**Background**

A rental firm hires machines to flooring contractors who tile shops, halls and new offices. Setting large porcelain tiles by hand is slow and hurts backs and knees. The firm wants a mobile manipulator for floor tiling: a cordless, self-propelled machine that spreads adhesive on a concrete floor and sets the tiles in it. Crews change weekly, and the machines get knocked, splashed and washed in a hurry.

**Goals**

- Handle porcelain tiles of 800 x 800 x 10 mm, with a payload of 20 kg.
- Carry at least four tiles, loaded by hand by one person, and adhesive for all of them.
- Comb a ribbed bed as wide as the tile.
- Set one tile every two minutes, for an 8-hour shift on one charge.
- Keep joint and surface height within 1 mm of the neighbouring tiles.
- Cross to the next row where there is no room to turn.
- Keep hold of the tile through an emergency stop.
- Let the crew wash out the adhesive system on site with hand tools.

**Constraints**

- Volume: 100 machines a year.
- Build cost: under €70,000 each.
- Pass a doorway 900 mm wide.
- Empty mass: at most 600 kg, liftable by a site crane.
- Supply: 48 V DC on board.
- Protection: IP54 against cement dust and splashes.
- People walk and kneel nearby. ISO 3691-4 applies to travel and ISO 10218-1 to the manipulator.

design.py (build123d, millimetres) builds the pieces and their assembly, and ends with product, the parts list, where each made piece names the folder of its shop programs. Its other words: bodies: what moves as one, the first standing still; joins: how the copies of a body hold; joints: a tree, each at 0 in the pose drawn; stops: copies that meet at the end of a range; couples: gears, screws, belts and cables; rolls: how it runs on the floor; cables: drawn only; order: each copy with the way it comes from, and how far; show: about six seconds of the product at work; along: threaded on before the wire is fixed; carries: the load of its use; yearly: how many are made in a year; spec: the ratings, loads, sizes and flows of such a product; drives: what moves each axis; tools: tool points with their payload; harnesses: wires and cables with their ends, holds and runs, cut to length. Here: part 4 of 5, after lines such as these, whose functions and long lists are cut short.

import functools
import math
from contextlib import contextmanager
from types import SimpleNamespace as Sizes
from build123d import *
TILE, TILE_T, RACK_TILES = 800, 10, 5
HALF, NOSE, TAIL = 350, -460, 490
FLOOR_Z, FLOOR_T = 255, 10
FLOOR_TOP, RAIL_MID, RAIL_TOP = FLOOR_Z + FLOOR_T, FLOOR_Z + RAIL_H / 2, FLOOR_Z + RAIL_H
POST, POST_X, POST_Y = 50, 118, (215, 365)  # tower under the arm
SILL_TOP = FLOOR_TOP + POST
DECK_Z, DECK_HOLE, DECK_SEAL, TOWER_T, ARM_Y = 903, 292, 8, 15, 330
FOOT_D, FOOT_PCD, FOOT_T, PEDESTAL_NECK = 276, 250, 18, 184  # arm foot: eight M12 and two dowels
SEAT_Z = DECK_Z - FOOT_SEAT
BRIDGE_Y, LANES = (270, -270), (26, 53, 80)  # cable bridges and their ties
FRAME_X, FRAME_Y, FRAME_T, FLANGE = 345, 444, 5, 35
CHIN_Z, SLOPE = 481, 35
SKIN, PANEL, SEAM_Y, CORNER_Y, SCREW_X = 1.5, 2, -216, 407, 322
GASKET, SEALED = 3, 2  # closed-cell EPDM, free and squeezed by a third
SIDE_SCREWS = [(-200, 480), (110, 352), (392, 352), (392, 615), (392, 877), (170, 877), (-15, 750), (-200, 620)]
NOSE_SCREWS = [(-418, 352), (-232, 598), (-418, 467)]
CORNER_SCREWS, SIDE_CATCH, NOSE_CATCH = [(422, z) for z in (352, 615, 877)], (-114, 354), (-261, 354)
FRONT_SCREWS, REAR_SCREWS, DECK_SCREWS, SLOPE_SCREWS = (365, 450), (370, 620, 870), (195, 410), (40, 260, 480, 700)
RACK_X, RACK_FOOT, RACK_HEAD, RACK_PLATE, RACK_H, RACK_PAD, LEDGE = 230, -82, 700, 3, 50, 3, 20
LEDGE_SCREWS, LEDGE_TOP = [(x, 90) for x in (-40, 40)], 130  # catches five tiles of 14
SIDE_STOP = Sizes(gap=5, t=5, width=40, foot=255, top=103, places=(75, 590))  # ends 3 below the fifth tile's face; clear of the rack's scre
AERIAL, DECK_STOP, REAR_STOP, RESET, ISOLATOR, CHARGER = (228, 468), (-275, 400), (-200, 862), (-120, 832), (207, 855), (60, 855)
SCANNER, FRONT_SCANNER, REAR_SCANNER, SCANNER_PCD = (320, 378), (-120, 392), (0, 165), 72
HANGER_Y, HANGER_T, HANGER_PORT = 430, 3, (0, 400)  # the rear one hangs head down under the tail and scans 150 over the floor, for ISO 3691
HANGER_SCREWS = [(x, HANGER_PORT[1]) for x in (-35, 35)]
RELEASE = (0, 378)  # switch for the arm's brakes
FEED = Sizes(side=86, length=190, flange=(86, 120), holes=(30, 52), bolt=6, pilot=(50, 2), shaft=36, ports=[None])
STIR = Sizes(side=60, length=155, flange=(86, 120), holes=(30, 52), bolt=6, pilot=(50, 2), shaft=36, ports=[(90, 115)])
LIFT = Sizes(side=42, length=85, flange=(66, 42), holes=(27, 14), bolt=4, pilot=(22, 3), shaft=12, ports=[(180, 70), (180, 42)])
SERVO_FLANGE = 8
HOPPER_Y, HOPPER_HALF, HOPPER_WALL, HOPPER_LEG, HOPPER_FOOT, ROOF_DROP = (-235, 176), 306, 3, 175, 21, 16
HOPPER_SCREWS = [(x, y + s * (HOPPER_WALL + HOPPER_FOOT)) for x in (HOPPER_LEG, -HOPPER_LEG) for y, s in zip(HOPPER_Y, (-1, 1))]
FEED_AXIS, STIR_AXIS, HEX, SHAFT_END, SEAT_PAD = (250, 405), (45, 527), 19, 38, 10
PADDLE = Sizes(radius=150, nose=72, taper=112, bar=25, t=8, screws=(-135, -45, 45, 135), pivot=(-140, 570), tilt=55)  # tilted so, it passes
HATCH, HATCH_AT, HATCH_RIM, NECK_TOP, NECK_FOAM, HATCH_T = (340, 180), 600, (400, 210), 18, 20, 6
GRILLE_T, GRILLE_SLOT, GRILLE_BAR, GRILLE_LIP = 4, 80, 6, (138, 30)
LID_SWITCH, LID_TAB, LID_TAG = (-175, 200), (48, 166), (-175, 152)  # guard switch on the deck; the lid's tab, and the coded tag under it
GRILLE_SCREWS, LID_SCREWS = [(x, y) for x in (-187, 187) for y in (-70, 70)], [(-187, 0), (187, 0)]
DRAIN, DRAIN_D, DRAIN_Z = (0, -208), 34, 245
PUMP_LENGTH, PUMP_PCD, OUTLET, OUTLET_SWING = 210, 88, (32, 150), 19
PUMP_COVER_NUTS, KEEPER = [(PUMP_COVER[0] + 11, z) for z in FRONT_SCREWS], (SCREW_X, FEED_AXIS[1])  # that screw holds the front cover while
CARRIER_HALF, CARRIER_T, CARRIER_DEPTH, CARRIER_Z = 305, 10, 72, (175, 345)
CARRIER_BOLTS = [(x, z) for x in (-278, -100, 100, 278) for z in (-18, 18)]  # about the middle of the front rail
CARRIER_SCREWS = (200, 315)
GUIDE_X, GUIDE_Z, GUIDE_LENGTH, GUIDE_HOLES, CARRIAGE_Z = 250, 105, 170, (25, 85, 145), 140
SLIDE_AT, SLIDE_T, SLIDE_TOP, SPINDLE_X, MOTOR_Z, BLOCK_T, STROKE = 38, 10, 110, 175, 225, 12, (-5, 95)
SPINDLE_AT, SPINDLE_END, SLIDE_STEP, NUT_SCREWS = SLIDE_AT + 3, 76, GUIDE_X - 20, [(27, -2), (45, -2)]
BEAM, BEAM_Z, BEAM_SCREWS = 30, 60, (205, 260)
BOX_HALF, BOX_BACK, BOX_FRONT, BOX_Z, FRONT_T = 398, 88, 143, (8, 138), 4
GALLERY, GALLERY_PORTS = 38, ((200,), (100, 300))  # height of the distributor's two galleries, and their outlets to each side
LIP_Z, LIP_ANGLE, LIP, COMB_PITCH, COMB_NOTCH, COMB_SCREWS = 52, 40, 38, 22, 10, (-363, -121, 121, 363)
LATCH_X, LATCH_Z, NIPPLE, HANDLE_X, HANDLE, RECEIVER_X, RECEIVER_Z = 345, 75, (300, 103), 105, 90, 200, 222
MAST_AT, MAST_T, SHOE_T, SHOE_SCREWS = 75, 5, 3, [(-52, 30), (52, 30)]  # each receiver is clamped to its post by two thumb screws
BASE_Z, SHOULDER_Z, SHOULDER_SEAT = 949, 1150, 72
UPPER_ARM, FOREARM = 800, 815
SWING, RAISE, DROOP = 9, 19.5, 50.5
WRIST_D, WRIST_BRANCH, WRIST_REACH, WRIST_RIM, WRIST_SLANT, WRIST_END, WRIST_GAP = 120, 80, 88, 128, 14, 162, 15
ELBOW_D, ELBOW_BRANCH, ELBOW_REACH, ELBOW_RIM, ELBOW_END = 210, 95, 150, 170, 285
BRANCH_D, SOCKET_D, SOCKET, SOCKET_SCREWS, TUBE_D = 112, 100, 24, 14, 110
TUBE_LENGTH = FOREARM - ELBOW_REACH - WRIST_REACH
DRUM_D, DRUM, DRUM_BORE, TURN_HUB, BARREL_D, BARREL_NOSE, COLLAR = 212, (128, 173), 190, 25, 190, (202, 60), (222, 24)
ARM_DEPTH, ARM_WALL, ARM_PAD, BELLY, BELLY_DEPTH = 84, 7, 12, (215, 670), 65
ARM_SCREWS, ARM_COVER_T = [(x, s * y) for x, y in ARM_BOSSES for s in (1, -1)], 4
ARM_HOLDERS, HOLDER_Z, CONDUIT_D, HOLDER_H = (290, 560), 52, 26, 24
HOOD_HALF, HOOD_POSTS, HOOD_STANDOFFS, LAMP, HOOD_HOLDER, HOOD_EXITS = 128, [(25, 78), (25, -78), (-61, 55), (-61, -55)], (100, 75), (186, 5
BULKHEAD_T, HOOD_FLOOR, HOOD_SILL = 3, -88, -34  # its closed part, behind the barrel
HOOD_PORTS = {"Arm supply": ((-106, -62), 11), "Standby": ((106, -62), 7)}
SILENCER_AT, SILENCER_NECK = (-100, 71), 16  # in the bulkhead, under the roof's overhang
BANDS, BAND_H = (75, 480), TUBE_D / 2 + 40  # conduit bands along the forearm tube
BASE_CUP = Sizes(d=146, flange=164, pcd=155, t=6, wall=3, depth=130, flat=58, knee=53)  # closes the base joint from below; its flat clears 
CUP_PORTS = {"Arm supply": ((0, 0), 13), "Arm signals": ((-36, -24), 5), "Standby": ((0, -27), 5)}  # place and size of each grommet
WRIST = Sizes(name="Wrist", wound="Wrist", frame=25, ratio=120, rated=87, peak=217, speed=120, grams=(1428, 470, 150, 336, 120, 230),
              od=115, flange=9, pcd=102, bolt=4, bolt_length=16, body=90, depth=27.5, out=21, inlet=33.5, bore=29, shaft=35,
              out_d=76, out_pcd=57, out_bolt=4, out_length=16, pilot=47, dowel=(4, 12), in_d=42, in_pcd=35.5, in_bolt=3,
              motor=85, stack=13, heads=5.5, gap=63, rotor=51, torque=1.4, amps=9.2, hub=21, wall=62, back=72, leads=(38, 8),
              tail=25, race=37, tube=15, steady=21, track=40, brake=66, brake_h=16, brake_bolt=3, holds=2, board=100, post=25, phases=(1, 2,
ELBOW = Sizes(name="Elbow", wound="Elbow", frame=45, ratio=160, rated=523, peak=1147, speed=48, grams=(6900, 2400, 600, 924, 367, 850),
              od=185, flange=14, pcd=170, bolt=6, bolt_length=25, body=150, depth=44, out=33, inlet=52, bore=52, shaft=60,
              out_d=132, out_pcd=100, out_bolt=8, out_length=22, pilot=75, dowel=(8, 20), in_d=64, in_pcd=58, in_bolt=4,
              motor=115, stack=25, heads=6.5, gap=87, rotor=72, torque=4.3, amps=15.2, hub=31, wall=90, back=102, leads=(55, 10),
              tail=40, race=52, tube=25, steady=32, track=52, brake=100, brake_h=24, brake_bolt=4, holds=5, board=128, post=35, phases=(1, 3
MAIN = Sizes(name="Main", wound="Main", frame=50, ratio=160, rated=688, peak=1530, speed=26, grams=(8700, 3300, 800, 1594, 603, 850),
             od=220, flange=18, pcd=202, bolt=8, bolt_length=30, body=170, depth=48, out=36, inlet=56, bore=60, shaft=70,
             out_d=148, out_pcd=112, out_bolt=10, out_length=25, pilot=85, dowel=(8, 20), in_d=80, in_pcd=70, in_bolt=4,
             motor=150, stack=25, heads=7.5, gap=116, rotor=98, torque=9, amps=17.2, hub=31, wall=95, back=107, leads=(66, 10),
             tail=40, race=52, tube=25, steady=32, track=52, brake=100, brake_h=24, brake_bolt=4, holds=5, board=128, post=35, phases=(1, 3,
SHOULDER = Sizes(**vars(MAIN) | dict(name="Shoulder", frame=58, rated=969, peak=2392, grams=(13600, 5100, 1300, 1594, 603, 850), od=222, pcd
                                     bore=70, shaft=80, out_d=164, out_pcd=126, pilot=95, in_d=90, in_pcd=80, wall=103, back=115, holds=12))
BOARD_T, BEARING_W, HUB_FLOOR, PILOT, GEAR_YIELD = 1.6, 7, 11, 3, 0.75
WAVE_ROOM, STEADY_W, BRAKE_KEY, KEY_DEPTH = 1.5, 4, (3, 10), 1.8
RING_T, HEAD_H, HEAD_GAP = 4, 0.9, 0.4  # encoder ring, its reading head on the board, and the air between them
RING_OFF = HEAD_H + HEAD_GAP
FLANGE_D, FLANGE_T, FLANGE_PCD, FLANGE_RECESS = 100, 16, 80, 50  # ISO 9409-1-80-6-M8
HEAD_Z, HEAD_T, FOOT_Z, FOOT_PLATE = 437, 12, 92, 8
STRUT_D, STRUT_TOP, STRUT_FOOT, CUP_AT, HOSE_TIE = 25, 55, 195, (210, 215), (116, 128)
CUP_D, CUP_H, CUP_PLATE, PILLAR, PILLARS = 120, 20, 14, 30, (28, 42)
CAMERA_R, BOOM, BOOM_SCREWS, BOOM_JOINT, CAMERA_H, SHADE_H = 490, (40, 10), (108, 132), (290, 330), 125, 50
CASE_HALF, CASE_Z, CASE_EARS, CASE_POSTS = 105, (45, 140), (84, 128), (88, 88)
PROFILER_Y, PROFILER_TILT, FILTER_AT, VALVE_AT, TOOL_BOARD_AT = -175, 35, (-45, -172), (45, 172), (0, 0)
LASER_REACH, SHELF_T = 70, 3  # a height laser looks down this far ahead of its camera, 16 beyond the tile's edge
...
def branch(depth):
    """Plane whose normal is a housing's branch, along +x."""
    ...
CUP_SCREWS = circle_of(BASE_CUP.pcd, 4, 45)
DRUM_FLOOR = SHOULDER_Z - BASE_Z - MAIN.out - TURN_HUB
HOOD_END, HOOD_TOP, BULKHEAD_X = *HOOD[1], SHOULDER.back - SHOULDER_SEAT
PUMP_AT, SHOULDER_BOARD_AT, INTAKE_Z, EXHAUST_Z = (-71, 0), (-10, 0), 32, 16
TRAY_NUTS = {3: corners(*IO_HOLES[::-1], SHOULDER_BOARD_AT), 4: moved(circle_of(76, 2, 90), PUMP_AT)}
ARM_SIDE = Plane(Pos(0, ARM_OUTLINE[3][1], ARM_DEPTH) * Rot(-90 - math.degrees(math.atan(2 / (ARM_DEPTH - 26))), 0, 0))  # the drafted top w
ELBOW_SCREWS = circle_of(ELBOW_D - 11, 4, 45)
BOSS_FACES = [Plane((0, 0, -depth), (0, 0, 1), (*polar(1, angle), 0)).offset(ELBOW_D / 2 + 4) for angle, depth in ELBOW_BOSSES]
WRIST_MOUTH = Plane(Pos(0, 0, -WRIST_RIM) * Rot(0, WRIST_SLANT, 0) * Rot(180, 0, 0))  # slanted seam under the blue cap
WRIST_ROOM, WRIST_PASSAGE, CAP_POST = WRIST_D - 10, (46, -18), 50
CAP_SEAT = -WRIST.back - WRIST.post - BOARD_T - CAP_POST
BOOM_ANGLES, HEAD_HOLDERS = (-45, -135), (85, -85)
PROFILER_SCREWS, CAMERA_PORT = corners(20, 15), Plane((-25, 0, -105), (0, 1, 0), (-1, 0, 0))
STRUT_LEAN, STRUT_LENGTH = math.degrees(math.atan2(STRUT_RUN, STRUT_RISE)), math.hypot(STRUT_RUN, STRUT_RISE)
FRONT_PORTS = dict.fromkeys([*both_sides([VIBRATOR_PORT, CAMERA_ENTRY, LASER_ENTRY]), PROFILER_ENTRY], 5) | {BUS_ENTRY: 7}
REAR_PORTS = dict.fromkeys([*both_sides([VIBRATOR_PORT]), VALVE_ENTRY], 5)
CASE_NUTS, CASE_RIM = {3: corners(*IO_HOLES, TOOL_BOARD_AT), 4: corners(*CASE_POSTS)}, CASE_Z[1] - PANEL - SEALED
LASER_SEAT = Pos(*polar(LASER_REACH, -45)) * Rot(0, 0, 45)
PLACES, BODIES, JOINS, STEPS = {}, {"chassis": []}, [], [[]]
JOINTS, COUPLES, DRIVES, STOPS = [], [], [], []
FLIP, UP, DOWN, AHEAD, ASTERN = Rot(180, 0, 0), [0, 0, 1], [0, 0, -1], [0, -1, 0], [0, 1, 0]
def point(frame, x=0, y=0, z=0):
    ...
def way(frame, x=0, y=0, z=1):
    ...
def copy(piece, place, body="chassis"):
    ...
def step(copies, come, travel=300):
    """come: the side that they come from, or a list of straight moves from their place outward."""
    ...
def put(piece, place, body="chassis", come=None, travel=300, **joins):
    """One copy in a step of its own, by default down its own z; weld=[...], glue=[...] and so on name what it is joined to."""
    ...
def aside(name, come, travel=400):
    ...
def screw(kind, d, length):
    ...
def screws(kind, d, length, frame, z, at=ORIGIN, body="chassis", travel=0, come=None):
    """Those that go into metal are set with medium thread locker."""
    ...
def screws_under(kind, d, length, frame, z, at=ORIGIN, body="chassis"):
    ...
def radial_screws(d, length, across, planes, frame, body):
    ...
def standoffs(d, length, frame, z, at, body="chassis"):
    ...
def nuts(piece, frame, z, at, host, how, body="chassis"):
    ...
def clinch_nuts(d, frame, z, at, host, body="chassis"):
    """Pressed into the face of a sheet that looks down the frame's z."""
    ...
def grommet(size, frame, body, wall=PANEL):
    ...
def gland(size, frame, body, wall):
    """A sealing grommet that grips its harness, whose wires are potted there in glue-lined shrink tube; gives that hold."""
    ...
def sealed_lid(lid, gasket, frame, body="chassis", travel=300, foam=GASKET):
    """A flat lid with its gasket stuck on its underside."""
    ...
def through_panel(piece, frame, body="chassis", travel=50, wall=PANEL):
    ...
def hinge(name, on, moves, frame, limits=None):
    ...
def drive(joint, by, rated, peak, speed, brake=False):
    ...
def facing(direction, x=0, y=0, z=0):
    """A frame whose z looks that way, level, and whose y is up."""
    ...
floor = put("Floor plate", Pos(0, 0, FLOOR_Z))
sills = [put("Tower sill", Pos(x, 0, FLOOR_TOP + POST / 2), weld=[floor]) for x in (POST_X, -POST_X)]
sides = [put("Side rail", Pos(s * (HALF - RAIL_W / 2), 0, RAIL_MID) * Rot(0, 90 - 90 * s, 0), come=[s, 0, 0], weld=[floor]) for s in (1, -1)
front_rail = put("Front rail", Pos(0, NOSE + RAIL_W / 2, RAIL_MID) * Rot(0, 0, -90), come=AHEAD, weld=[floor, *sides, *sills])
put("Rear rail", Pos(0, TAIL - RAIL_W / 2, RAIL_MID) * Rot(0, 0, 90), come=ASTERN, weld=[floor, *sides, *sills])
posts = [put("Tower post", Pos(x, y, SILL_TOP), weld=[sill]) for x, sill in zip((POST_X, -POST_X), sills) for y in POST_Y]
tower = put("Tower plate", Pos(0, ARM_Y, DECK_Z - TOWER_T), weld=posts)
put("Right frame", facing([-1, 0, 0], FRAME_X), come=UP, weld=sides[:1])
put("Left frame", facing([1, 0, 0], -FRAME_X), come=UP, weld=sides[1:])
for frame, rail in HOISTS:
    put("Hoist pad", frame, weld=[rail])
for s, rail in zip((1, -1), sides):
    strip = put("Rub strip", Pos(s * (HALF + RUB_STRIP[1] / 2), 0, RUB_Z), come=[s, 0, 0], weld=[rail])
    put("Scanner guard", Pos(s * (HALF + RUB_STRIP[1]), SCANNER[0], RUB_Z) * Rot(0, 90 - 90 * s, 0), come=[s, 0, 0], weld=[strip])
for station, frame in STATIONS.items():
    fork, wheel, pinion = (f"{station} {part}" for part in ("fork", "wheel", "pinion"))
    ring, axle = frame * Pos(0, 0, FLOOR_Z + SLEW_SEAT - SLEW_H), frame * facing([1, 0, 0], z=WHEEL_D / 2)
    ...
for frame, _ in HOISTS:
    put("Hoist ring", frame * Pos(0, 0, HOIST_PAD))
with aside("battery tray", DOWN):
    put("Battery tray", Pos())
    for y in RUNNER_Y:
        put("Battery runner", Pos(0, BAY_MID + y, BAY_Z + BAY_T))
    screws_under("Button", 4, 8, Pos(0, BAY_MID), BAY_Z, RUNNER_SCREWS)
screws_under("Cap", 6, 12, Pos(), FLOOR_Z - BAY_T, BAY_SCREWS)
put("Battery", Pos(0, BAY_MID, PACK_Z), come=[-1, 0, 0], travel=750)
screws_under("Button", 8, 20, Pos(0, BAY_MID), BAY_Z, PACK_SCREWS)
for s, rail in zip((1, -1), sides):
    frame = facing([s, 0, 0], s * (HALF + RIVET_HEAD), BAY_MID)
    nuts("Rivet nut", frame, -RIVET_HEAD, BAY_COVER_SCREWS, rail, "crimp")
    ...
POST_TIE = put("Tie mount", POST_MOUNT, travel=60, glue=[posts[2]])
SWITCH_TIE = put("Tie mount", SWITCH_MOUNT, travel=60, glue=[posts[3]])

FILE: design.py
for y in BRIDGE_Y:
    put("Cable bridge", Pos(0, y, SILL_TOP), come=[[0, 0, 200], [600, 0, 0]] if y > 0 else UP)
    screws("Button", 4, 10, Pos(0, y), SILL_TOP + 3, circle_of(2 * POST_X, 2), travel=200)

# Hopper; motors, pump and bearing are bedded on their pads in flange sealant
HOPPER_BACK, HOPPER_FRONT = facing(AHEAD, y=HOPPER_Y[1] + HOPPER_WALL), facing(AHEAD, y=HOPPER_Y[0])
FEED_SEAT, STIR_SEAT = (HOPPER_BACK * Pos(*axis, -SEAT_PAD) * FLIP for axis in (FEED_AXIS, STIR_AXIS))
PUMP_SEAT, BEARING_SEAT = (HOPPER_FRONT * Pos(*axis, HOPPER_WALL + SEAT_PAD) for axis in (FEED_AXIS, STIR_AXIS))
HATCH_FRAME = ON_SLOPE.location * Pos(0, HATCH_AT)
with aside("hopper", [[0, 0, 160], [0, -150, 600]]):
    back = put("Hopper back", HOPPER_BACK)
    trough = put("Hopper trough", Pos(), come=AHEAD, weld=[back])
    front = put("Hopper front", HOPPER_FRONT, weld=[trough])
    for s in (1, -1):
        put("Hopper web", facing([1, 0, 0], s * HOPPER_LEG - HOPPER_WALL / 2), come=DOWN, weld=[back, front, trough][:2 + (s > 0)])
    drain = put("Drain pipe", Pos(*DRAIN, DRAIN_Z), come=DOWN, weld=[trough])
    for piece, seat, wall in (("Motor pad", FEED_SEAT, back), ("Motor pad", STIR_SEAT, back), ("Pump pad", PUMP_SEAT, front), ("Bearing pad", BEARING_SEAT, front)):
        put(piece, seat * Pos(0, 0, -SEAT_PAD), weld=[wall])
    with aside("hopper roof", way(HATCH_FRAME)):
        roof = put("Hopper roof", ON_SLOPE.offset(-ROOF_DROP).location, weld=[trough, front, back])
        neck = [put("Hopper neck", HATCH_FRAME, weld=[roof])]
        neck.append(put("Hopper neck", HATCH_FRAME * Rot(0, 0, 180), weld=[roof, *neck]))
        put("Hatch frame", HATCH_FRAME * Pos(0, 0, NECK_TOP), weld=neck)
    for frame in (HATCH_FRAME, HATCH_FRAME * Rot(0, 0, 180)):
        put("Neck collar", frame * Pos(0, 0, PANEL - ROOF_DROP), come=way(frame, 0, 1, 0), glue=[roof])
screws("Cap", 8, 12, Pos(), FLOOR_TOP + HOPPER_WALL, HOPPER_SCREWS, travel=700)
put("Drain plug", Pos(*DRAIN, DRAIN_Z), come=DOWN, travel=130, press=[drain])
FEED_SHAFT, STIR_SHAFT = (HOPPER_FRONT * Pos(*axis, -HOPPER_LENGTH / 2) for axis in (FEED_AXIS, STIR_AXIS))
frame = STIR_SHAFT * Pos(0, HEX / 2) * Rot(-90, 0, 0)
put("Agitator paddle", frame, "agitator", [[-35, 0, 0], [0, *polar(30, SLOPE + 90)], [0, *polar(450, PADDLE.tilt)]])
STEPS[-1][-1]["turn"] = {"at": [0, *PADDLE.pivot], "axis": [1, 0, 0], "angle": PADDLE.tilt}
put("Agitator shaft", STIR_SHAFT, "agitator", AHEAD, 500)
for y in PADDLE.screws:
    name = copy(screw("Cap", 6, 25), frame * Pos(0, y, PADDLE.t), "agitator")
    step([name], [[0, 0, 30], [0, HATCH_FRAME.position.Y - point(frame, y=y)[1], 0], [0, 0, 400]])
for piece, body, seat, size, rating in (("Feed motor", "feeder", FEED_SEAT, FEED, (32, 90, 900)), ("Agitator motor", "agitator", STIR_SEAT, STIR, (54, 120, 180))):
    motor = step([copy(piece, seat), copy(piece + " output", seat, body)], ASTERN, 400)
    screws("Cap", 6, 16, seat, SERVO_FLANGE, corners(*size.holes))
    hinge(body, "chassis", body, seat)
    drive(body, motor, *rating)
step([copy("Agitator bearing", BEARING_SEAT), copy("Agitator bearing ring", BEARING_SEAT, "agitator")], AHEAD)
screws("Cap", 6, 16, BEARING_SEAT, 8, circle_of(PUMP_PCD, 2))

# Lift and spreader
BOW_Y = NOSE - RIVET_HEAD
BOW = facing(AHEAD, y=BOW_Y)
nuts("Rivet nut", BOW * Pos(0, RAIL_MID), -RIVET_HEAD, CARRIER_BOLTS, front_rail, "crimp")
UPRIGHT = Rot(-90, 0, 0)
LIFT_SEATS = [BOW * Pos(x, MOTOR_Z + BLOCK_T, SPINDLE_AT) * UPRIGHT for x in (SPINDLE_X, -SPINDLE_X)]
JOINTS.append({"name": "lift", "type": "slide", "on": "chassis", "moves": "spreader", "at": point(BOW, GUIDE_X, CARRIAGE_Z, CARRIER_T + 9), "axis": UP, "range": list(STROKE)})
with aside("carrier", AHEAD):
    put("Carrier plate", BOW)
    for hand, s, seat in zip(("right", "left"), (1, -1), LIFT_SEATS):
        x = s * GUIDE_X
        _, carriage = step([copy("Guide rail", BOW * Pos(x, GUIDE_Z, CARRIER_T)), copy("Guide carriage", BOW * Pos(x, CARRIAGE_Z, CARRIER_T), "spreader")], AHEAD)
        screws("Cap", 4, 16, BOW * Pos(x, GUIDE_Z), CARRIER_T + 9.7, [(0, z) for z in GUIDE_HOLES[1:]])
        screws("Cap", 4, 16, BOW * Pos(x, GUIDE_Z + GUIDE_HOLES[0]), CARRIER_T + 9.7)
        STEPS[-1][-1]["aside"] = {carriage: [0, 0, 40]}
        buffer, = screws("Cap", 6, 10, BOW * Pos(x + 12 * s, GUIDE_Z - 5), CARRIER_T)
        with aside(f"{hand} slide", AHEAD):
            frame, handed = seat * Pos(0, 0, SLIDE_TOP - MOTOR_Z), Rot(0, 90 - 90 * s, 0)
            put("Lift slide", BOW * Pos(0, 0, SLIDE_AT + SLIDE_T / 2) * handed, "spreader")
            put("Nut block", frame * Pos(0, 0, -BLOCK_T * (s > 0)) * handed, "spreader", UP)
            screws("Cap", 5, 20, frame, 0, [(s * u, v) for u, v in NUT_SCREWS], "spreader")
            nut = put("Lift nut", frame, "spreader")
            screws("Cap", 4, 12, frame, 3.5, circle_of(32, 2, 90), "spreader")
        screws("Cap", 4, 14, BOW, SLIDE_AT + SLIDE_T, corners(13, 13, (x, CARRIAGE_Z)), "spreader")
        bracket = put("Lift motor block", seat * Pos(0, 0, -BLOCK_T))
        screws_under("Cap", 5, 20, BOW, 0, [(seat.position.X + x, MOTOR_Z + BLOCK_T / 2) for x in (-17, 17)])
        servo = step([copy("Lift servo", seat * Rot(0, 0, 90 - 90 * s)), copy("Lift spindle", seat, f"{hand} spindle")], UP)
        screws("Cap", 4, 16, seat, SERVO_FLANGE, corners(*LIFT.holes))
        hinge(f"{hand} spindle", "chassis", f"{hand} spindle", seat)
        COUPLES.append({"follows": f"{hand} spindle", "drive": "lift", "ratio": -360 / 5, "between": [servo[1], nut], "unit": True})
drive("lift", servo, 720, 2000, 20, True)  # two servos in step give these forces together; only the left one is named
STOPS += [{"joint": "lift", "at": STROKE[0], "between": [carriage, buffer]}, {"joint": "lift", "at": STROKE[1], "between": [nut, bracket]}]
screws("Cap", 6, 30, BOW * Pos(0, RAIL_MID), CARRIER_T, CARRIER_BOLTS)
LID = BOW * Pos(0, BOX_Z[1], (BOX_BACK + BOX_FRONT) / 2) * UPRIGHT
with aside("spreader", AHEAD):
    beam = put("Spreader beam", BOW * Pos(0, BEAM_Z, BOX_BACK - BEAM / 2), "spreader")
    for s in (1, -1):
        put("Beam pad", BOW * Pos(s * sum(BEAM_SCREWS) / 2, BEAM_Z, BOX_BACK - BEAM) * FLIP, "spreader", weld=[beam])
    for x in (RECEIVER_X, -RECEIVER_X):
        put("Receiver post", BOW * Pos(x, RECEIVER_Z, MAST_AT), "spreader", UP, weld=[beam])
    back = put("Spreader back", BOW * Pos(0, 0, BOX_BACK), "spreader", weld=[beam])
    ends = [put("Spreader end", BOW * ACROSS.offset(z).location, "spreader", [s, 0, 0], weld=[beam, back]) for s, z in ((1, -BOX_HALF - 3), (-1, BOX_HALF))]
    front = put("Spreader front", BOW, "spreader", weld=ends)
    BOX_WALLS = [back, front]
    put("Spreader wiper", BOW * Pos(0, 0, BOX_BACK + PANEL), "spreader", DOWN, glue=[back])
    put("Comb", BOW * ON_LIP.location, "spreader")
    screws("Button", 4, 6, BOW * ON_LIP.location, SKIN, [(x, -26) for x in COMB_SCREWS], "spreader")
    for s in (1, -1):
        put("Flushing nipple", BOW * Pos(s * NIPPLE[0], NIPPLE[1], BOX_FRONT), "spreader")
screws_under("Cap", 6, 16, BOW, SLIDE_AT, both_sides([(x, BEAM_Z) for x in BEAM_SCREWS]), "spreader")


# Arm
def joint_module(name, j, frame, housing, link, onward, turn, limits):
    """With the encoder rings pulled off, board and brake come out backward, and reducer and rotor forward."""
    rotor, rear, output = f"{name} rotor", frame * FLIP, frame * Rot(0, 0, turn) * Pos(0, 0, j.out)
    size, grip = "Small" if j is WRIST else "Large", {2: "Small", 5: "Medium", 12: "Large"}[j.holds]
    reducer = f"strain wave reducer, high-torque hollow unit {j.frame}, {j.ratio} to 1, {j.rated} N m, bore {j.bore}"
    motor = f"potted frameless servo motor 48 V {j.amps} A, {j.torque} N m, stack {j.motor} x {j.stack}"
    brake = f"hollow spring-applied brake {j.holds} N m, 48 V, bore {j.tail - 1} with keyway"
    unit = lambda piece, title, grams, finish, make, *sizes: enter(piece, functools.partial(make, *sizes), bought=title, grams=grams, material="steel", finish=finish)
    stator = put(unit(f"{j.wound} stator", motor, j.grams[3], "copper", make_stator, j), frame * Pos(0, 0, -j.inlet - 4 - j.stack), link, glue=[housing])
    put(enter(f"Wave spring {j.race}", functools.partial(make_wave_spring, j.race), bought=f"wave spring washer for a ball bearing of {j.race}", material="spring steel", finish="blackened steel", flexible=True),
        rear * Pos(0, 0, j.wall + BEARING_W), link, way(frame))
    with aside(f"{name} gear", way(frame)):
        case, out, wave = step([copy(unit(f"{j.name} reducer", reducer, j.grams[0], "#4a4c4f paint", make_reducer_housing, j), frame, link),
                                copy(unit(f"{j.name} reducer output", reducer, j.grams[1], "steel", make_reducer_output, j), frame * Rot(0, 0, turn), onward),
                                copy(unit(f"{j.name} wave generator", reducer, j.grams[2], "steel", make_wave_generator, j), frame, rotor)], way(frame))
        put(dowel(*j.dowel), output * Pos(*output_dowel(j), -j.dowel[1] / 2), onward, press=[out])
        shaft = put(f"{j.name} rotor shaft", frame, rotor, way(rear))
        screws_under("Cap", j.in_bolt, j.hub + 4, frame, -j.inlet - j.hub, circle_of(j.in_pcd, 6), rotor)
        magnets = put(unit(f"{j.wound} rotor", motor, j.grams[4], "nickel", make_ring, j.rotor, j.gap - 1.2, j.stack + 4), rear * Pos(0, 0, j.inlet + 2), rotor, glue=[shaft])
        steel = dict(material="bearing steel", finish="steel")
        if j is WRIST:
            main, steady = bearing("sealed ball bearing 6805-2RS, 25 x 37 x 7", 25, 30, 37, BEARING_W, grams=11, **steel), bearing("shielded ball bearing 6702-ZZ, 15 x 21 x 4", 15, 17.4, 21, STEADY_W, grams=1.7, **steel)
        else:
            main, steady = bearing("sealed ball bearing 6808-2RS, 40 x 52 x 7", 40, 45, 52, BEARING_W, grams=17, **steel), bearing("sealed ball bearing 6705-2RS, 25 x 32 x 4", 25, 27.6, 32, STEADY_W, grams=3.5, **steel)
        inner, _ = step([copy(piece, rear * Pos(0, 0, j.wall), body) for piece, body in zip(main, (rotor, link))], way(rear))
        _, outer = step([copy(piece, rear * Pos(0, 0, j.back + j.post - RING_OFF - STEADY_W), body) for piece, body in zip(steady, (onward, rotor))], way(rear))
        JOINS.extend([[inner, shaft, "press"], [outer, shaft, "press"]])  # k6, K6
        put("Brake key", frame * brake_key_seat(j).location, rotor, travel=10)
    screws("Cap", j.bolt, j.bolt_length, frame, j.flange, circle_of(j.pcd, 12, 15), link)
    coil, _ = step([copy(unit(f"{grip} brake", brake, j.grams[5], "blackened steel", make_brake, j), rear * Pos(0, 0, j.back), link),
                    copy(unit(f"{grip} brake disc", brake, j.grams[5] // 6, "steel", make_brake_disc, j), rear * Pos(0, 0, j.back), rotor)], way(rear), 40)
    screws("Cap", j.brake_bolt, 20 if j is WRIST else 30, rear, j.back + j.brake_h - 2, circle_of(j.brake - 10, 3, 30), link)
    put(encoder_ring(j, "motor", j.tail - 2), rear * Pos(0, 0, j.back + j.post - RING_OFF - RING_T), rotor, travel=20, clamp=[shaft])
    standoffs(3, j.post, rear, j.back, board_posts(j), link)
    board = put(f"{size} driver", rear * Pos(0, 0, j.back + j.post), link, travel=20)
    if j is WRIST:
        standoffs(3, CAP_POST, rear, j.back + j.post + BOARD_T, board_posts(j), link)
        put("Joint band", frame, link, glue=[case])
    else:
        screws("Cap", 3, 6, rear, j.back + j.post + BOARD_T, board_posts(j), link)
    hinge(name, link, onward, frame * Pos(0, 0, j.flange), limits)
    hinge(rotor, link, rotor, frame * Pos(0, 0, -j.wall))
    COUPLES.append({"follows": rotor, "drive": name, "ratio": -j.ratio, "between": [wave, out], "unit": True})
    drive(name, (stator, magnets), min(j.rated, round(j.torque * j.ratio * GEAR_YIELD)), j.peak, j.speed, True)
    MODULES[name] = Sizes(size=j, frame=frame, rear=rear, housing=housing, board=board, stator=stator, brake=coil, link=link, onward=onward)
    return output


def encoder_ring(j, which, seat, hub=0):
    """Pushed home against a shoulder, which sets the gap to its reading head."""
    return enter(f"{'Small' if j is WRIST else 'Large'} {which} encoder ring", functools.partial(make_encoder_ring, j, seat, hub),
                 bought=f"absolute magnetic encoder ring {j.track}, on a spring clip hub, bore {seat}, nonius track, 19 bit", material="steel", finish="blackened steel", grams=30)


def line_shaft(name, seat):
    """The cable tube goes in through the piece on the output and its bearing; the hub of the output's encoder ring abuts that bearing."""
    m = MODULES[name]
    j, over_board = m.size, BOARD_T + RING_OFF
    m.tube = put(f"{j.name} cable tube", m.frame, m.onward, glue=[seat])
    m.ring = put(encoder_ring(j, "output", j.tube, over_board + RING_OFF), m.rear * Pos(0, 0, j.back + j.post + over_board), m.onward, travel=20, clamp=[m.tube])


def on_output(j, frame, floor, body):
    screws("Cap", j.out_bolt, j.out_length, frame, floor, circle_of(j.out_pcd, 12), body)


def by_branch(frame, depth, reach):
    """Frame of a housing whose branch ends on this frame, coming down its z, and whose output looks along its x."""
    return frame * FLIP * branch(depth).offset(reach).location.inverse()


with aside("deck", UP):
    deck = put("Deck", Pos(0, 0, DECK_Z))
    through_panel("Stop button", Pos(*DECK_STOP, DECK_Z + PANEL))
    through_panel("Lid switch", Pos(*LID_SWITCH, DECK_Z + PANEL))
screws("Button", 5, 10, Pos(), DECK_Z + PANEL, both_sides([(SCREW_X, y) for y in DECK_SCREWS]))

# Against tipping, the safety controller allows full reach within 55 degrees of ahead only, has the arm folded for the rest of the base's turn, and stops it on a tilt of 3 degrees.
FOLDED = {"shoulder": 60, "elbow": -43, "wrist pitch": -17}
MODULES = {}
BASE = Pos(0, ARM_Y, BASE_Z)
for x, y in FOOT_DOWELS:
    put(DOWEL, Pos(x, ARM_Y + y, SEAT_Z - 10), press=[tower])
with aside("base", UP):
    housing = put("Pedestal", BASE)
    output = joint_module("base", MAIN, BASE, housing, "chassis", "turret", SWING + 180, [-165 - SWING, 230 - SWING])
    JOINTS[-2]["after"] = FOLDED
    hub = put("Turn hub", output, "turret")
    on_output(MAIN, output, ARM_PAD, "turret")
    line_shaft("base", hub)
screws("Cap", 12, 30, Pos(0, ARM_Y), SEAT_Z + FOOT_T, circle_of(FOOT_PCD, 8, 22.5))
put("Deck seal", Pos(0, ARM_Y, DECK_Z), glue=[tower])

SHOULDER_AT = by_branch(output, SHOULDER_SEAT, DRUM_FLOOR + TURN_HUB)
TURRET = Pos(0, ARM_Y, SHOULDER_Z) * Rot(0, 0, SWING)
NECK = TURRET * Pos(0, 0, -DRUM_FLOOR)
with aside("shoulder housing", UP):
    housing = put("Shoulder housing", SHOULDER_AT, "turret")
    put("Neck seal", NECK, "turret", DOWN, 60, glue=[housing])
radial_screws(8, 25, DRUM_D, spokes(12, TURN_HUB / 2), output, "turret")
UPPER = joint_module("shoulder", SHOULDER, SHOULDER_AT, housing, "turret", "upper arm", 90 + RAISE, [-45 - RAISE, 165 - RAISE])
arm = put("Upper arm", UPPER, "upper arm")
on_output(SHOULDER, UPPER, ARM_PAD, "upper arm")
line_shaft("shoulder", arm)
TRAY, HOOD_ROOF = SHOULDER_AT * FLIP * Pos(0, 0, SHOULDER.back + BULKHEAD_T + HOOD_STANDOFFS[0]), TURRET * Pos(0, 0, HOOD_TOP)
SILENCER = TURRET * facing([-1, 0, 0], BULKHEAD_X, *SILENCER_AT)
with aside("shoulder box", way(TRAY)):
    walls = [put("Shoulder box", TURRET, "turret")]
    walls.append(put("Shoulder bulkhead", TURRET, "turret", weld=walls))
    walls.append(put("Shoulder box top", HOOD_ROOF, "turret", weld=walls[1:]))
    for s, z in ((-1, HOOD_HALF - PANEL), (1, -HOOD_HALF)):
        put("Shoulder box cheek", TURRET * Plane.XZ.offset(z).location, "turret", way(TURRET, 0, s, 0), weld=walls)
    clinch_nuts(5, HOOD_ROOF, -PANEL, [HOOD_HOLDER], walls[2], "turret")
    for at in HOOD_EXITS:
        grommet(7, HOOD_ROOF * Pos(*at), "turret")
    HOOD_GLANDS = {name: gland(size, TURRET * facing([-1, 0, 0], BULKHEAD_X, *at), "turret", BULKHEAD_T) for name, (at, size) in HOOD_PORTS.items()}
    through_panel("Silencer", SILENCER, "turret", wall=BULKHEAD_T)
standoffs(5, HOOD_STANDOFFS[0], TRAY, -HOOD_STANDOFFS[0], HOOD_POSTS, "turret")

# The elbow's housing belongs to the forearm; its output is screwed to the upper arm.
ELBOW_AT = UPPER * Pos(UPPER_ARM, 0, -ELBOW.out) * Rot(0, 0, -RAISE - DROOP)
with aside("elbow", way(ELBOW_AT, z=-1)):
    housing = put("Elbow housing", ELBOW_AT, "forearm")
    output = joint_module("elbow", ELBOW, ELBOW_AT, housing, "forearm", "upper arm", RAISE + DROOP, [-100, 230])
JOINTS[-2].update(on="upper arm", moves="forearm", axis=way(ELBOW_AT))
COUPLES[-1]["ratio"] = ELBOW.ratio
on_output(ELBOW, output, ARM_PAD, "upper arm")
line_shaft("elbow", arm)
ARM_TIES = {s: {put("Tie mount", frame, "upper arm", glue=[arm]): frame for frame in (UPPER * Pos(x, 12 * s, 10) for x in (180, 700))} for s in (-1, 1)}  # for power and for signals

TUBE = ELBOW_AT * branch(ELBOW_BRANCH).offset(ELBOW_REACH).location
root = put("Forearm spigot", TUBE, "forearm")
radial_screws(5, 16, BRANCH_D, spokes(8, -SOCKET_SCREWS), TUBE, "forearm")
tube = put("Forearm tube", TUBE, "forearm", travel=90, glue=[root])
radial_screws(5, 16, TUBE_D, spokes(8, SOCKET_SCREWS), TUBE, "forearm")
BAND_AT = [TUBE * Pos(0, 0, z) * Rot(0, 0, 125) * Rot(0, 90, 0) * Rot(0, 0, 180) for z in BANDS]
for frame in BAND_AT:
    put("Conduit band", frame, "forearm", way(TUBE), TUBE_LENGTH, clamp=[tube])
put("Forearm spigot", TUBE * Pos(0, 0, TUBE_LENGTH) * FLIP, "forearm", way(TUBE), glue=[tube])
radial_screws(5, 16, TUBE_D, spokes(8, TUBE_LENGTH - SOCKET_SCREWS), TUBE, "forearm")

mouth = TUBE * Pos(0, 0, TUBE_LENGTH)
for name, link, onward, turn, limits in (("wrist pitch", "forearm", "wrist", DROOP + 180, [-125, 135]), ("wrist turn", "wrist", "hand", -90, [-180, 95]), ("flange", "hand", "gripper", 90 + SWING, [-180, 180])):
    frame = by_branch(mouth, WRIST_BRANCH, WRIST_REACH)
    with aside(name, way(mouth), 60):
        housing = put("Wrist housing", frame, link)
        output = joint_module(name, WRIST, frame, housing, link, onward, turn, limits)
        hub = put("Tool flange" if onward == "gripper" else "Wrist hub", output, onward)
        on_output(WRIST, output, HUB_FLOOR, onward)
        line_shaft(name, hub)
    radial_screws(5, 16, BRANCH_D, spokes(8, SOCKET_SCREWS), mouth, link)
    mouth = output * Pos(0, 0, WRIST_GAP - WRIST.out)
put(DOWEL, output * Pos(FLANGE_PCD / 2, 0, FLANGE_T - 11), "gripper", press=[hub])

# Gripper
TOOL = output * Pos(0, 0, FLANGE_T + HEAD_T + HEAD_Z) * FLIP
FEET = [TOOL * Pos(x, y, CUP_H) * Rot(0, 0, 0 if x > 0 else 180) for x, y in corners(*CUP_AT)]
BOOMS = [TOOL * Rot(0, 0, angle) * Pos(0, 0, HEAD_Z + HEAD_T) for angle in BOOM_ANGLES]
CAMERAS = [boom * Pos(CAMERA_R, 0, -BOOM[1]) * Rot(0, 0, -45) for boom in BOOMS]
HEAD_EYES = [TOOL * Pos(0, y, HEAD_Z) * Rot(0, 0, -90) * FLIP for y in HEAD_HOLDERS]

with aside("gripper", DOWN, 40):
    put("Head plate", TOOL * Pos(0, 0, HEAD_Z), "gripper")
    for frame in HEAD_EYES:
        put("Conduit holder", frame, "gripper")
    for k in range(4):
        frame = TOOL * Rot(0, 0, 90 * k)
        put("Strut", frame * Pos(STRUT_FOOT, STRUT_FOOT, FOOT_Z + FOOT_PLATE) * Rot(0, 0, 45) * Rot(0, -STRUT_LEAN, 0), "gripper", DOWN)
        screws("Cap", 6, 22, frame, HEAD_Z + HEAD_T, [(STRUT_TOP, STRUT_TOP)], "gripper")
    for frame in (TOOL, TOOL * Rot(0, 0, 180)):
        put("Foot plate", frame * Pos(0, 0, FOOT_Z + FOOT_PLATE / 2), "gripper", DOWN)
        screws_under("Cap", 6, 18, frame, FOOT_Z, both_sides([(STRUT_FOOT, STRUT_FOOT)]), "gripper")
    for k, frame in enumerate(FEET):
        with aside(f"suction foot {k + 1}", DOWN):
            put("Cup plate", frame, "gripper")
            put("Hose elbow", frame * Pos(0, 0, CUP_PLATE), "gripper")
            put("Vibrator", frame * Pos(34, 0, CUP_PLATE), "gripper")
            screws("Cap", 4, 12, frame * Pos(34, 0), CUP_PLATE + 3, circle_of(56, 2, 90), "gripper")
            step([copy("Cup pillar", frame * Pos(x, y, CUP_PLATE), "gripper") for x, y in corners(*PILLARS)], UP)
            put("Vibration mount", frame * Pos(0, 0, CUP_PLATE + PILLAR), "gripper")
            screws_under("Cap", 5, 45, frame, 5.5, corners(*PILLARS), "gripper")
            put("Suction cup", frame, "gripper", DOWN)
        screws("Button", 5, 16, frame, FOOT_Z + FOOT_PLATE - CUP_H, [p for p in corners(*PILLARS) if p != corners(*PILLARS)[2 - k % 2]], "gripper")
    with aside("gripper box", DOWN):
        case = put("Gripper box", TOOL, "gripper")
        for d, at in CASE_NUTS.items():
            clinch_nuts(d, TOOL, CASE_Z[0], at, case, "gripper")
        for s, piece, ports, unit, at in ((-1, "Gripper box front", FRONT_PORTS, "Vacuum filter", FILTER_AT), (1, "Gripper box back", REAR_PORTS, "Vent valve", VALVE_AT)):
            frame = TOOL * facing([0, s, 0], y=s * CASE_HALF)
            end = put(piece, frame, "gripper", weld=[case])
            put("Gripper shelf", TOOL * Pos(0, 0, FOOT_Z) * Rot(0, 0, 90 - 90 * s), "gripper", way(frame), weld=[end])
            for place, size in ports.items():
                grommet(size, frame * Pos(*place), "gripper")
            put(unit, TOOL * Pos(*at, FOOT_Z), "gripper")
            screws_under("Button", 4, 10, TOOL * Pos(*at), FOOT_Z - SHELF_T, circle_of(30, 2), "gripper")
        frame = TOOL * Pos(*TOOL_BOARD_AT, CASE_Z[0] + PANEL + 10)
        standoffs(3, 10, frame, -10, corners(*IO_HOLES), "gripper")
        TOOL_BOARD = put("Io board", frame, "gripper")
        screws("Cap", 3, 6, frame, BOARD_T, corners(*IO_HOLES), "gripper")
        standoffs(4, CASE_Z[1] - CASE_Z[0] - 2 * PANEL, TOOL, CASE_Z[0] + PANEL, corners(*CASE_POSTS), "gripper")
    screws_under("Button", 5, 10, TOOL, FOOT_Z - SHELF_T, corners(*CASE_EARS), "gripper")
    put("Profiler bracket", TOOL * Pos(0, 0, HEAD_Z), "gripper", AHEAD)
    screws_under("Button", 5, 12, TOOL, HEAD_Z - 4, both_sides([(18, -110)]), "gripper")
    put("Profiler", TOOL * Pos(0, PROFILER_Y - 15, HEAD_Z - 4), "gripper", AHEAD)
    screws("Button", 4, 10, TOOL * Pos(0, PROFILER_Y - 15), HEAD_Z, PROFILER_SCREWS, "gripper")
    for boom, frame, handed in zip(BOOMS, CAMERAS, (Pos(), FLIP)):
        put("Inner boom", boom, "gripper")
        screws("Cap", 6, 20, boom, BOOM[1], [(r, 0) for r in BOOM_SCREWS], "gripper")
        put("Outer boom", boom * Pos(0, 0, -BOOM[1]), "gripper", DOWN, 30)
        screws("Cap", 6, 20, boom, BOOM[1], [(r, 0) for r in BOOM_JOINT], "gripper")
        put("Camera hood", frame, "gripper", DOWN)
        put("Camera", frame * Pos(0, 0, -3), "gripper", DOWN)
        bracket = boom * Pos(CAMERA_R, 0, SHELF_T / 2) * handed
        put("Laser bracket", bracket, "gripper", UP)
        screws("Cap", 4, 22, frame, BOOM[1] + SHELF_T, circle_of(36, 2, 45), "gripper")
        seat = bracket * LASER_SEAT * handed
        put("Height laser", seat * FLIP * Pos(0, 0, SHELF_T / 2), "gripper", AHEAD)
        screws("Button", 4, 10, seat, SHELF_T / 2, circle_of(30, 2), "gripper")
    HOSE_TIES = {(sx, sy): put("Tie mount", TOOL * Pos(HOSE_TIE[0] * sx, HOSE_TIE[1] * sy, FOOT_Z + FOOT_PLATE) * Rot(0, 0, 90), "gripper", travel=20, glue=[f"Foot plate-{(3 - sy) // 2}"])
                 for sx, sy in corners(1, 1)[:3]}
ARM_OPEN, *_ = screws_under("Cap", 8, 25, TOOL, HEAD_Z, circle_of(FLANGE_PCD, 6, 30), "gripper")

# Covers of the arm
for name in ("wrist pitch", "wrist turn", "flange"):
    m = MODULES[name]
    put("Cap gasket", m.frame * WRIST_MOUTH.location, m.link, way(m.rear), 50, glue=[m.housing])
    put("Wrist cap", m.frame, m.link, way(m.rear), 50)
    screws("Cap", 3, 8, m.rear, 3 - CAP_SEAT, board_posts(WRIST), m.link, 45)
frame = ELBOW_AT * FLIP * Pos(0, 0, ELBOW_RIM) * Rot(0, 0, 90)
put("Elbow gasket", frame, "forearm", glue=[MODULES["elbow"].housing])
put("Elbow cover", frame * Pos(0, 0, SEALED / 2), "forearm")
screws("Sunk", 4, 16, frame, 7.48 + SEALED / 2, ELBOW_SCREWS, "forearm")
put("Lifting eye", ELBOW_AT * BOSS_FACES[0].location * Rot(0, 0, 90), "forearm")
screws("Cap", 8, 12, ELBOW_AT * BOSS_FACES[1].location, 0, body="forearm")
ARM_EYES = [UPPER * ARM_SIDE.location * Pos(x, ARM_DEPTH - HOLDER_Z) for x in ARM_HOLDERS]
for frame in ARM_EYES:
    put("Conduit holder", frame, "upper arm")
put("Upper arm cover", UPPER * Pos(0, 0, ARM_DEPTH), "upper arm")
screws("Button", 6, 16, UPPER, ARM_DEPTH + ARM_COVER_T, ARM_SCREWS, "upper arm")
with aside("shoulder tray", way(TRAY)):
    tray = put("Shoulder tray", TRAY, "turret")
    for d, at in TRAY_NUTS.items():
        clinch_nuts(d, TRAY, 0, at, tray, "turret")
standoffs(5, HOOD_STANDOFFS[1], TRAY, 3, HOOD_POSTS, "turret")
SHOULDER_IO = TRAY * Pos(*SHOULDER_BOARD_AT, 13) * Rot(0, 0, 90)
standoffs(3, 10, SHOULDER_IO, -10, corners(*IO_HOLES), "turret")
SHOULDER_BOARD = put("Io board", SHOULDER_IO, "turret")
screws("Cap", 3, 6, SHOULDER_IO, BOARD_T, corners(*IO_HOLES), "turret")
put("Vacuum pump", TRAY * Pos(*PUMP_AT, 3), "turret")
screws("Cap", 4, 8, TRAY * Pos(*PUMP_AT), 6, circle_of(76, 2, 90), "turret")
through_panel("Signal lamp", HOOD_ROOF * Pos(*LAMP), "turret", 14)
TRAY_OPEN = put("Conduit holder", HOOD_ROOF * Pos(*HOOD_HOLDER) * Rot(0, 0, 180), "turret")
sealed_lid("Shoulder box lid", "Shoulder box gasket", TURRET * facing([1, 0, 0], HOOD_END + SEALED), "turret")
screws("Button", 5, 10, TRAY, 3 + HOOD_STANDOFFS[1] + PANEL, HOOD_POSTS, "turret")
sealed_lid("Gripper box lid", "Gripper box gasket", TOOL * Pos(0, 0, CASE_RIM + SEALED), "gripper", 50)
screws("Button", 4, 10, TOOL, CASE_Z[1], corners(*CASE_POSTS), "gripper")
CUP = BASE * FLIP * Pos(0, 0, MAIN.back)
with aside("base cover", [[0, 0, -110], [0, 500, 0]]):
    cover = put("Base cover", CUP)
    put("Base gasket", CUP * Pos(0, 0, SEALED - GASKET), come=UP, glue=[cover])
    CUP_GLANDS = {name: gland(size, CUP * Pos(*at, BASE_CUP.depth), "chassis", BASE_CUP.wall) for name, (at, size) in CUP_PORTS.items()}
screws("Cap", 4, 14, CUP, SEALED + BASE_CUP.t, CUP_SCREWS, come=[[0, 0, -150], [0, 500, 0]])

# Control panel
BACK = facing(ASTERN, y=PANEL_Y)
for x, post in zip((-POST_X, POST_X), posts[1::2]):
    nuts("Rivet nut", BACK * Pos(x, SILL_TOP), -RIVET_HEAD, POST_NUTS, post, "crimp")
with aside("control panel", ASTERN):
    panel = put("Control panel", BACK)
    for s, x in ((1, PANEL_HALF - PANEL_T), (-1, -PANEL_HALF)):
        put("Panel end", BACK * Plane.YZ.offset(x).location, come=way(BACK, s, 0, 0), weld=[panel])
    for piece, z, come in (("Lower entry strip", PANEL_Z[0] - ENTRY_T, DOWN), ("Upper entry strip", PANEL_Z[1], UP)):
        put(piece, Pos(0, ENTRY_Y, z) * Rot(0, 0, 180), come=come, glue=[panel])
    for d, at in panel_nuts().items():
        clinch_nuts(d, BACK, 0, at, panel)
    BACK_GLANDS = {name: gland(size, BACK * Pos(*at) * FLIP, "chassis", PANEL_T) for name, (at, size) in BACK_PORTS.items()}
    standoffs(5, DOOR_POST, BACK, PANEL_T, DOOR_SCREWS)
    frame = BACK * Pos(0, MAIN_BOARD_Z, PANEL_T + 10)
    standoffs(3, 10, frame, -10, MAIN_HOLES)
    PANEL_BOARD = put("Distribution board", frame)
    screws("Cap", 3, 6, frame, BOARD_T, MAIN_HOLES)
    for name, (at, _) in UNITS.items():
        put(name, BACK * Pos(*at, PANEL_T))
        screws("Cap", 4, 8, BACK * Pos(*at), PANEL_T + 3, unit_ears(name))
screws("Button", 6, 25, BACK, PANEL_T, both_sides([(POST_X, z) for z in PANEL_SCREWS]))


# Covers of the body
def scanner(frame):
    put("Scanner", frame)
    screws("Button", 5, 12, frame, 4, SCANNER_EARS)


frame = facing(ASTERN, y=HANGER_Y) * Pos(*REAR_SCANNER) * Rot(0, 0, 180)
with aside("scanner hanger", DOWN):
    clinch_nuts(5, frame, -HANGER_T, SCANNER_EARS, put("Scanner hanger", Pos()))
    grommet(5, Pos(*HANGER_PORT, FLOOR_Z - HANGER_T) * FLIP, "chassis", HANGER_T)
screws_under("Cap", 6, 12, Pos(), FLOOR_Z - HANGER_T, HANGER_SCREWS)
scanner(frame)
through_panel("Aerial", Pos(*AERIAL, DECK_Z + PANEL))
STERN = facing(ASTERN, y=TAIL)
with aside("rear cover", ASTERN):
    cover = put("Rear cover", Pos())
    clinch_nuts(4, STERN, -PANEL, REAR_NUTS, cover)
    through_panel("Stop button", STERN * Pos(*REAR_STOP))
    through_panel("Reset button", STERN * Pos(*RESET))
    through_panel("Release switch", STERN * Pos(*RELEASE))
    for piece, at in (("Isolator", ISOLATOR), ("Charging socket", CHARGER)):
        put(piece, STERN * Pos(*at))
        screws("Button", 4, 10, STERN * Pos(*at), 6, SWITCH_EARS)
BODY_OPEN, *_ = screws("Button", 5, 10, facing(ASTERN, y=FRAME_Y), PANEL, both_sides([(SCREW_X, z) for z in REAR_SCREWS]))
for s in (1, -1):
    frame = facing([s, 0, 0], s * (FRAME_X + SKIN))
    for piece, holes in (("Side cover", SIDE_SCREWS), ("Nose cover", NOSE_SCREWS), ("Corner cover", CORNER_SCREWS)):
        put(piece, facing([1, 0, 0], s * (FRAME_X + SKIN / 2) - SKIN / 2), come=[s, 0, 0])
        screws("Button", 5, 10, frame, 0, [(s * y, z) for y, z in holes])
    for y, z in (SIDE_CATCH, NOSE_CATCH):
        put("Cover catch", frame * Pos(s * y, z))
    scanner(frame * Pos(s * SCANNER[0], SCANNER[1]))
frame = facing(AHEAD, y=-FRAME_Y)
with aside("front cover", AHEAD, 14):
    clinch_nuts(5, frame, 0, moved(SCANNER_EARS, FRONT_SCANNER) + PUMP_COVER_NUTS, put("Front cover", frame))
screws("Button", 5, 10, frame, PANEL, [(-SCREW_X, z) for z in FRONT_SCREWS] + [KEEPER])
sealed_lid("Service door", "Panel gasket", BACK * Pos(0, 0, PANEL_T + DOOR_POST), foam=DOOR_FOAM)
screws("Button", 5, 10, BACK, PANEL_T + DOOR_POST + PANEL, DOOR_SCREWS)
put("Carrier cover", facing(ASTERN, y=BOW_Y - CARRIER_DEPTH), come=UP)
for s in (1, -1):
    screws("Button", 4, 10, facing([s, 0, 0], s * CARRIER_HALF, BOW_Y - CARRIER_T / 2), SKIN, [(0, z) for z in CARRIER_SCREWS])
scanner(frame * Pos(*FRONT_SCANNER, PANEL))

# For washing, the receivers, the hose and then the spreader's lid come off by hand
with aside("spreader lid", [[0, 0, 2 * GALLERY + 4], [0, -70, 0], [900, 0, 0]]):
    lid = put("Spreader lid", LID, "spreader", rests=BOX_WALLS)
    spigot = put("Inlet spigot", LID * Pos(0, 0, SKIN), "spreader", weld=[lid])
    for x in (HANDLE_X, -HANDLE_X):
        put("Lid handle", LID * Pos(x, 0, SKIN), "spreader")
        screws_under("Button", 5, 10, LID * Pos(x, 0), 0, circle_of(HANDLE, 2), "spreader")
    with aside("distributor", DOWN):
        put("Distributor shelf", LID, "spreader", AHEAD, weld=[put("Distributor", LID, "spreader", weld=[lid])])
for hand, s in (("right", 1), ("left", -1)):
    put("Toggle latch", BOW * Pos(s * LATCH_X, LATCH_Z, BOX_FRONT), "spreader", travel=60)
    screws("Button", 4, 6, BOW * Pos(s * LATCH_X, LATCH_Z), BOX_FRONT + 1.5, circle_of(28, 2), "spreader")
    frame = BOW * Pos(s * RECEIVER_X, RECEIVER_Z, MAST_AT + MAST_T)
    with aside(f"{hand} receiver", AHEAD, 100):
        put("Receiver shoe", frame, "spreader")
        put("Laser receiver", frame * Pos(0, 0, SHOE_T), "spreader")
        screws_under("Cap", 4, 10, frame, 0, RECEIVER_SCREWS, "spreader")
    step([copy("Short thumb screw", frame * Pos(x, y, SHOE_T), "spreader") for x, y in SHOE_SCREWS], [[0, -90, 0], [900 * s, 0, 0]])
put("Hose coupling", LID * Pos(0, 0, SKIN), "spreader", travel=50, clamp=[spigot])

# Rack
RACK, FROM_THE_SIDE = ON_SLOPE.location, [point(Rot(SLOPE, 0, 0), z=30), [900, 0, 0]]
with aside("rack", FROM_THE_SIDE):
    slope = put("Rack plate", RACK)
    rails = [put("Rack rail", RACK * Pos(x, 0, RACK_PLATE + RACK_H / 2), weld=[slope]) for x in (RACK_X, -RACK_X)]
    for s in (1, -1):
        for y in SIDE_STOP.places:
            put("Rack side stop", RACK * Pos(0, y, RACK_PLATE) * Rot(0, 0, 90 - 90 * s), weld=[slope])
    frame = RACK * facing(AHEAD, y=RACK_FOOT)
    put("Rack stop", frame, weld=rails)
    bed = [put("Rack pad", RACK * Pos(x, 0, RACK_PLATE + RACK_H), glue=[rail]) for x, rail in zip((RACK_X, -RACK_X), rails)]
    ledges = [put("Tile ledge", frame * Pos(x, 0, -LEDGE), come=way(RACK)) for x in (RACK_X, -RACK_X)]
    screws("Button", 6, 20, frame, 6, both_sides(moved(LEDGE_SCREWS, (RACK_X, 0))))
screws("Button", 5, 10, RACK, RACK_PLATE, both_sides([(SCREW_X, s) for s in SLOPE_SCREWS]), travel=120)
frame = HATCH_FRAME * Pos(0, 0, NECK_TOP + HATCH_T)
put("Hatch grille", frame, travel=100)
screws("Cap", 5, 10, frame, GRILLE_T, GRILLE_SCREWS)
with aside("hopper lid", way(frame), 100):
    seat = frame * Pos(0, 0, GRILLE_T + SEALED)
    lid = put("Hopper lid", seat)
    put("Hatch seal", seat * Pos(0, 0, -GASKET), come=way(seat, z=-1), glue=[lid])
    put("Lid tag", seat * Pos(*LID_TAG), come=way(seat, z=-1))
    screws("Button", 4, 10, seat * Pos(*LID_TAG), PANEL, TAG_SCREWS)
step([copy("Thumb screw", frame * Pos(x, y, GRILLE_T + SEALED + PANEL)) for x, y in LID_SCREWS], way(frame), 20)

# Feeder and pump pass under the rack, and come out so for washing
with aside("feeder", [[0, -665, 0], [400, 0, 0]]):
    shaft = put("Hopper shaft", FEED_SHAFT, "feeder")
    put("Feeder flight", FEED_SHAFT * Pos(0, 0, 4 - HOPPER_LENGTH / 2), "feeder", travel=480, weld=[shaft])
step([copy("Pump stator", PUMP_SEAT), copy("Pump rotor", PUMP_SEAT, "feeder")], [[0, -30, 0], [9, 0, -7], [0, -110, 0], [-9, 0, 0], [0, -63, 0], [400, 0, 0]])
screws("Cap", 6, 16, PUMP_SEAT, 8, circle_of(PUMP_PCD, 4, 45), come=[[0, -222, 0], [400, 0, 0]])
frame = facing(AHEAD, y=-FRAME_Y - PANEL)
put("Pump cover", frame, come=[[0, -13, 0], [300, 0, 0]])
screws("Button", 5, 10, frame, SKIN, PUMP_COVER_SCREWS)
put("Outlet elbow", PUMP_SEAT * Pos(0, 0, PUMP_LENGTH), come=[[0, -10, 0], [400, 0, 0]])
screws("Cap", 6, 16, PUMP_SEAT, PUMP_LENGTH + 8, circle_of(58, 2, 90))

# Tiles
for k in range(1, RACK_TILES + 1):
    bed = [put("Tile", RACK * Pos(0, RACK_FOOT + LEDGE + TILE / 2, RACK_PLATE + RACK_H + RACK_PAD + k * TILE_T), come=[point(Rot(SLOPE, 0, 0), z=60), [900, 0, 0]], rests=bed + ledges)]  # over the side stops
put("Tile", TOOL, "gripper", DOWN, 30)


# +48V, 72 A at most: battery (80 A fuse), isolator, two contactors in series and distribution board, joined by 25 mm2.
#   The arm takes 43 A, feeder and agitator 21 A, and the wheels 8 A on the level; on a ramp these take 28 A, and the arm is parked.
#   Fused outlets: each steering servo and its wheel servo 10 A; feed motor 20 A; agitator 7.5 A; each lift servo and its laser receiver 3 A; brake chopper 20 A.
#   These servos have their own drive, encoder and brake output. Behind the 15 and 20 A fuses the wire is AWG14 silicone, good for 23 A.
# Base, shoulder, elbow and wrist each have their own fuse and pair of wires through the hollow shafts. A wrist axis takes 5.1 A at its rating; the three share 9 A.
#   Each driver feeds its motor (J4) and brake (J5, fused at 1 A), and reads its two encoder rings with heads on the board.
# +24V, 5 A: converter on one unswitched tap; computer, safety controller, tilt sensor, and four scanners that see all round.
#   The robot works astern, under the low rear scanner. Ahead and sideways the safety controller allows only 0.1 m/s, while the operator holds the command.
# A stop button, the hopper lid's switch, a scanner or the tilt sensor makes the safety controller drop both contactors, whose mirror contacts it checks, and the chopper's input.
#   The chopper then pulls the rail under 36 V, where each driver's own supply cuts out without software: the bridges turn off and the brakes close.
#   The reset button arms the drives again.
# +48V standby, 3 A, on the other unswitched tap: both I/O boards, so that the vacuum pump and its switch keep the tile through a stop, and the release switch, fused at 2 A.
#   While it is held over, that switch opens the brake of base, shoulder, elbow or wrist without drive power or software (ISO 10218-1).
#   The motor then works into the chopper's resistor, so a loaded joint only sinks slowly; the arm is slung by its lifting eye before shoulder or elbow is freed.
# +24V, 3.5 A, made on each I/O board: pump and lamp at the shoulder; vibrators, vent valve, cameras, profiler and height lasers on the gripper.
# Six CAN lines, each with 120 ohms at both ends, which the bought units switch in. Cameras and profiler send only their results.
#   1 Mbit/s, stubs under 0.3 m: front and rear, from wheel servo to wheel servo; arm, from the distribution board through its six drivers.
#   500 kbit/s, stubs under 1 m: spreader, from receiver to receiver; safety, from front to rear scanner; tool, from the distribution board to the profiler.
# All boards have a conformal coat.
FREE_LENGTHS = {  # between the plugs and holds of each harness
    "Battery": [320, 465], "Isolator": [93], "Charging": [94], "Drive supply": [125, 137], "Converter": [130], "Logic supply": [115], "Brake chopper": [130], "Computer": [75],
    "Safety relay": [75], "Tilt sensor": [160], "Deck stop": [335], "Rear stop": [310], "Reset": [185], "Aerial": [155], "Front right steering": [360, 560, 225],
    "Front left steering": [360, 560, 225], "Rear right steering": [245], "Rear left steering": [245], "Feed motor": [230], "Agitator": [255], "Right lift": [360, 560, 385],
    "Right receiver": [265], "Left lift": [360, 560, 385], "Left receiver": [265], "Right scanner": [380], "Left scanner": [370], "Front scanner": [375, 560, 210], "Base motor": [185],
    "Base brake": [65], "Shoulder motor": [185], "Shoulder brake": [65], "Elbow motor": [185], "Elbow brake": [65], "Wrist pitch motor": [145], "Wrist pitch brake": [65],
    "Wrist turn motor": [145], "Wrist turn brake": [65], "Flange motor": [145], "Flange brake": [65], "Forearm": [950], "Wrist pitch shaft": [330], "Wrist turn shaft": [330],
    "Vacuum pump": [80], "Exhaust": [195], "Lamp": [125], "Conduit": [265, 140, 860, 280, 1020, 455, 900, 175, 440, 240], "Manifold hose": [71, 435], "Cup hose 1": [145], "Vibrator 1": [240, 195],
    "Cup hose 2": [230], "Vibrator 2": [240, 195], "Cup hose 3": [160, 405], "Vibrator 3": [240, 215], "Cup hose 4": [66, 405], "Vibrator 4": [240, 215],
    "Right boom": [525, 530, 165, 245, 195], "Left boom": [525, 530, 165, 245, 195], "Profiler": [460], "Vent valve": [180], "Contactor coil": [175], "Chopper input": [285],
    "Computer data": [75], "Standby tap": [290], "Brake release": [170], "Lid switch": [255, 170], "Rear scanner": [445], "Front right wheel": [130, 205, 45],
    "Front left wheel": [130, 205, 45], "Rear right wheel": [130, 205, 45], "Rear left wheel": [130, 205, 45], "Arm supply": [140, 130, 85, 500, 165, 660, 545, 435],
    "Arm signals": [150, 130, 85], "Upper arm": [545, 545, 455], "Standby": [145, 130, 60, 95, 442, 255, 245]}
HARNESSES, COLOURS = [], ("red", "black", "yellow", "green", "blue", "white", "brown", "grey", "orange", "violet")
FLEX, SILICONE = ["AWG18 flex"] * 2 + ["AWG22 flex"] * 2, ["AWG14 silicone"] * 2 + ["AWG16 silicone"] * 2
STOUT, FINE = ["AWG16 flex"] * 2 + ["AWG22 flex"] * 3, ["AWG24 flex"] * len(DATA)


def socket(on, by, frame, **more):
    row = list(Vector(way(frame)).cross(Vector(more["exit"]))) if "exit" in more else way(frame, 1, 0, 0)
    return {"on": on, "by": by, "at": point(frame), "out": way(frame), "row": row, **more}


def port(frame, at, out):
    return frame * Plane(at, z_dir=out).location


def header(board, ref):
    return {"board": board, "ref": ref, "keyed": "printed label"}


def outlet(name):
    return header(PANEL_BOARD, OUTLETS[name][0]) | (THREADED if name in LOW_ENTRIES else {})


def fused(name):
    ref, _, volts, _, *lines = OUTLETS[name]
    return [f"+{volts}V_{ref}", "GND", *(net for line in lines for net in CAN[line])]


def linked(near, far):
    return [a if a == b else f"{a}>{b}" for a, b in zip(near, far)]


def terminal(name, k, by, **more):
    (at, (_, height, depth)), (x, s) = UNITS[name], UNIT_PORTS[name][k]
    return socket(f"{name}-1", by, BACK * Pos(*at) * Pos(x, s * (height / 2 + 3), PANEL_T + depth - 16) * Rot(-90 * s, 0, 0), **more)

def servo_plug(piece, k, size, which=0, by="M12 power 4", **more):
    return socket(f"{piece}-{k + 1}", by, PLACES[piece][k] * servo_port(size, which).location, keyed="printed label", **more)


def tie(on, at, along):
    return {"tie": on, "at": at, "along": along}


def led(frame, *points):
    return [point(frame, *p) for p in points]


def harness(name, after, ends, *runs, **contents):
    """A run is (stations, cover); a station is the name of an end, a hold, or a point that the fitter leads it by."""
    lengths, holds, laid = iter(FREE_LENGTHS.get(name, ())), [], []
    for stations, cover in runs:
        via = []
        for station in stations:
            if isinstance(station, dict):
                holds += [station] * (station not in holds)
                station = f"hold{holds.index(station) + 1}"
            via += [station] if isinstance(station, list) else [station, None]
        laid.append({"via": [next(lengths, 0) if v is None else v for v in via[:-1]], **({"cover": cover} if cover else {})})
    HARNESSES.append({"name": name, "after": after, "ends": ends, "holds": {f"hold{k + 1}": hold for k, hold in enumerate(holds)}, "runs": laid, **contents})


def cores(nets, amps):
    return [[net, str(k + 1), str(k + 1), COLOURS[k], 0.05 if "CAN" in net else 1.1 if "RELEASE" in net else amps] for k, net in enumerate(nets)]


def cable(name, after, a, via, b, nets, kind, amps):
    harness(name, after, {"a": a, "b": b}, (["a", *via, "b"], None), cables=[{"kind": kind, "from": "a", "to": "b", "cores": cores(nets, amps)}])


def strands(nets, sizes, amps, pins=None, a="a", b="b"):
    return [[net, f"{a}.{pin}", f"{b}.{pins[k] if pins else pin}", f"{sizes[k]} {colour}", load] for k, (net, pin, _, colour, load) in enumerate(cores(nets, amps))]


def wires(name, after, a, via, b, nets, sizes, amps, cover="twisted", pins=None):
    harness(name, after, {"a": a, "b": b}, (["a", *via, "b"], cover), wires=strands(nets, sizes, amps, pins))
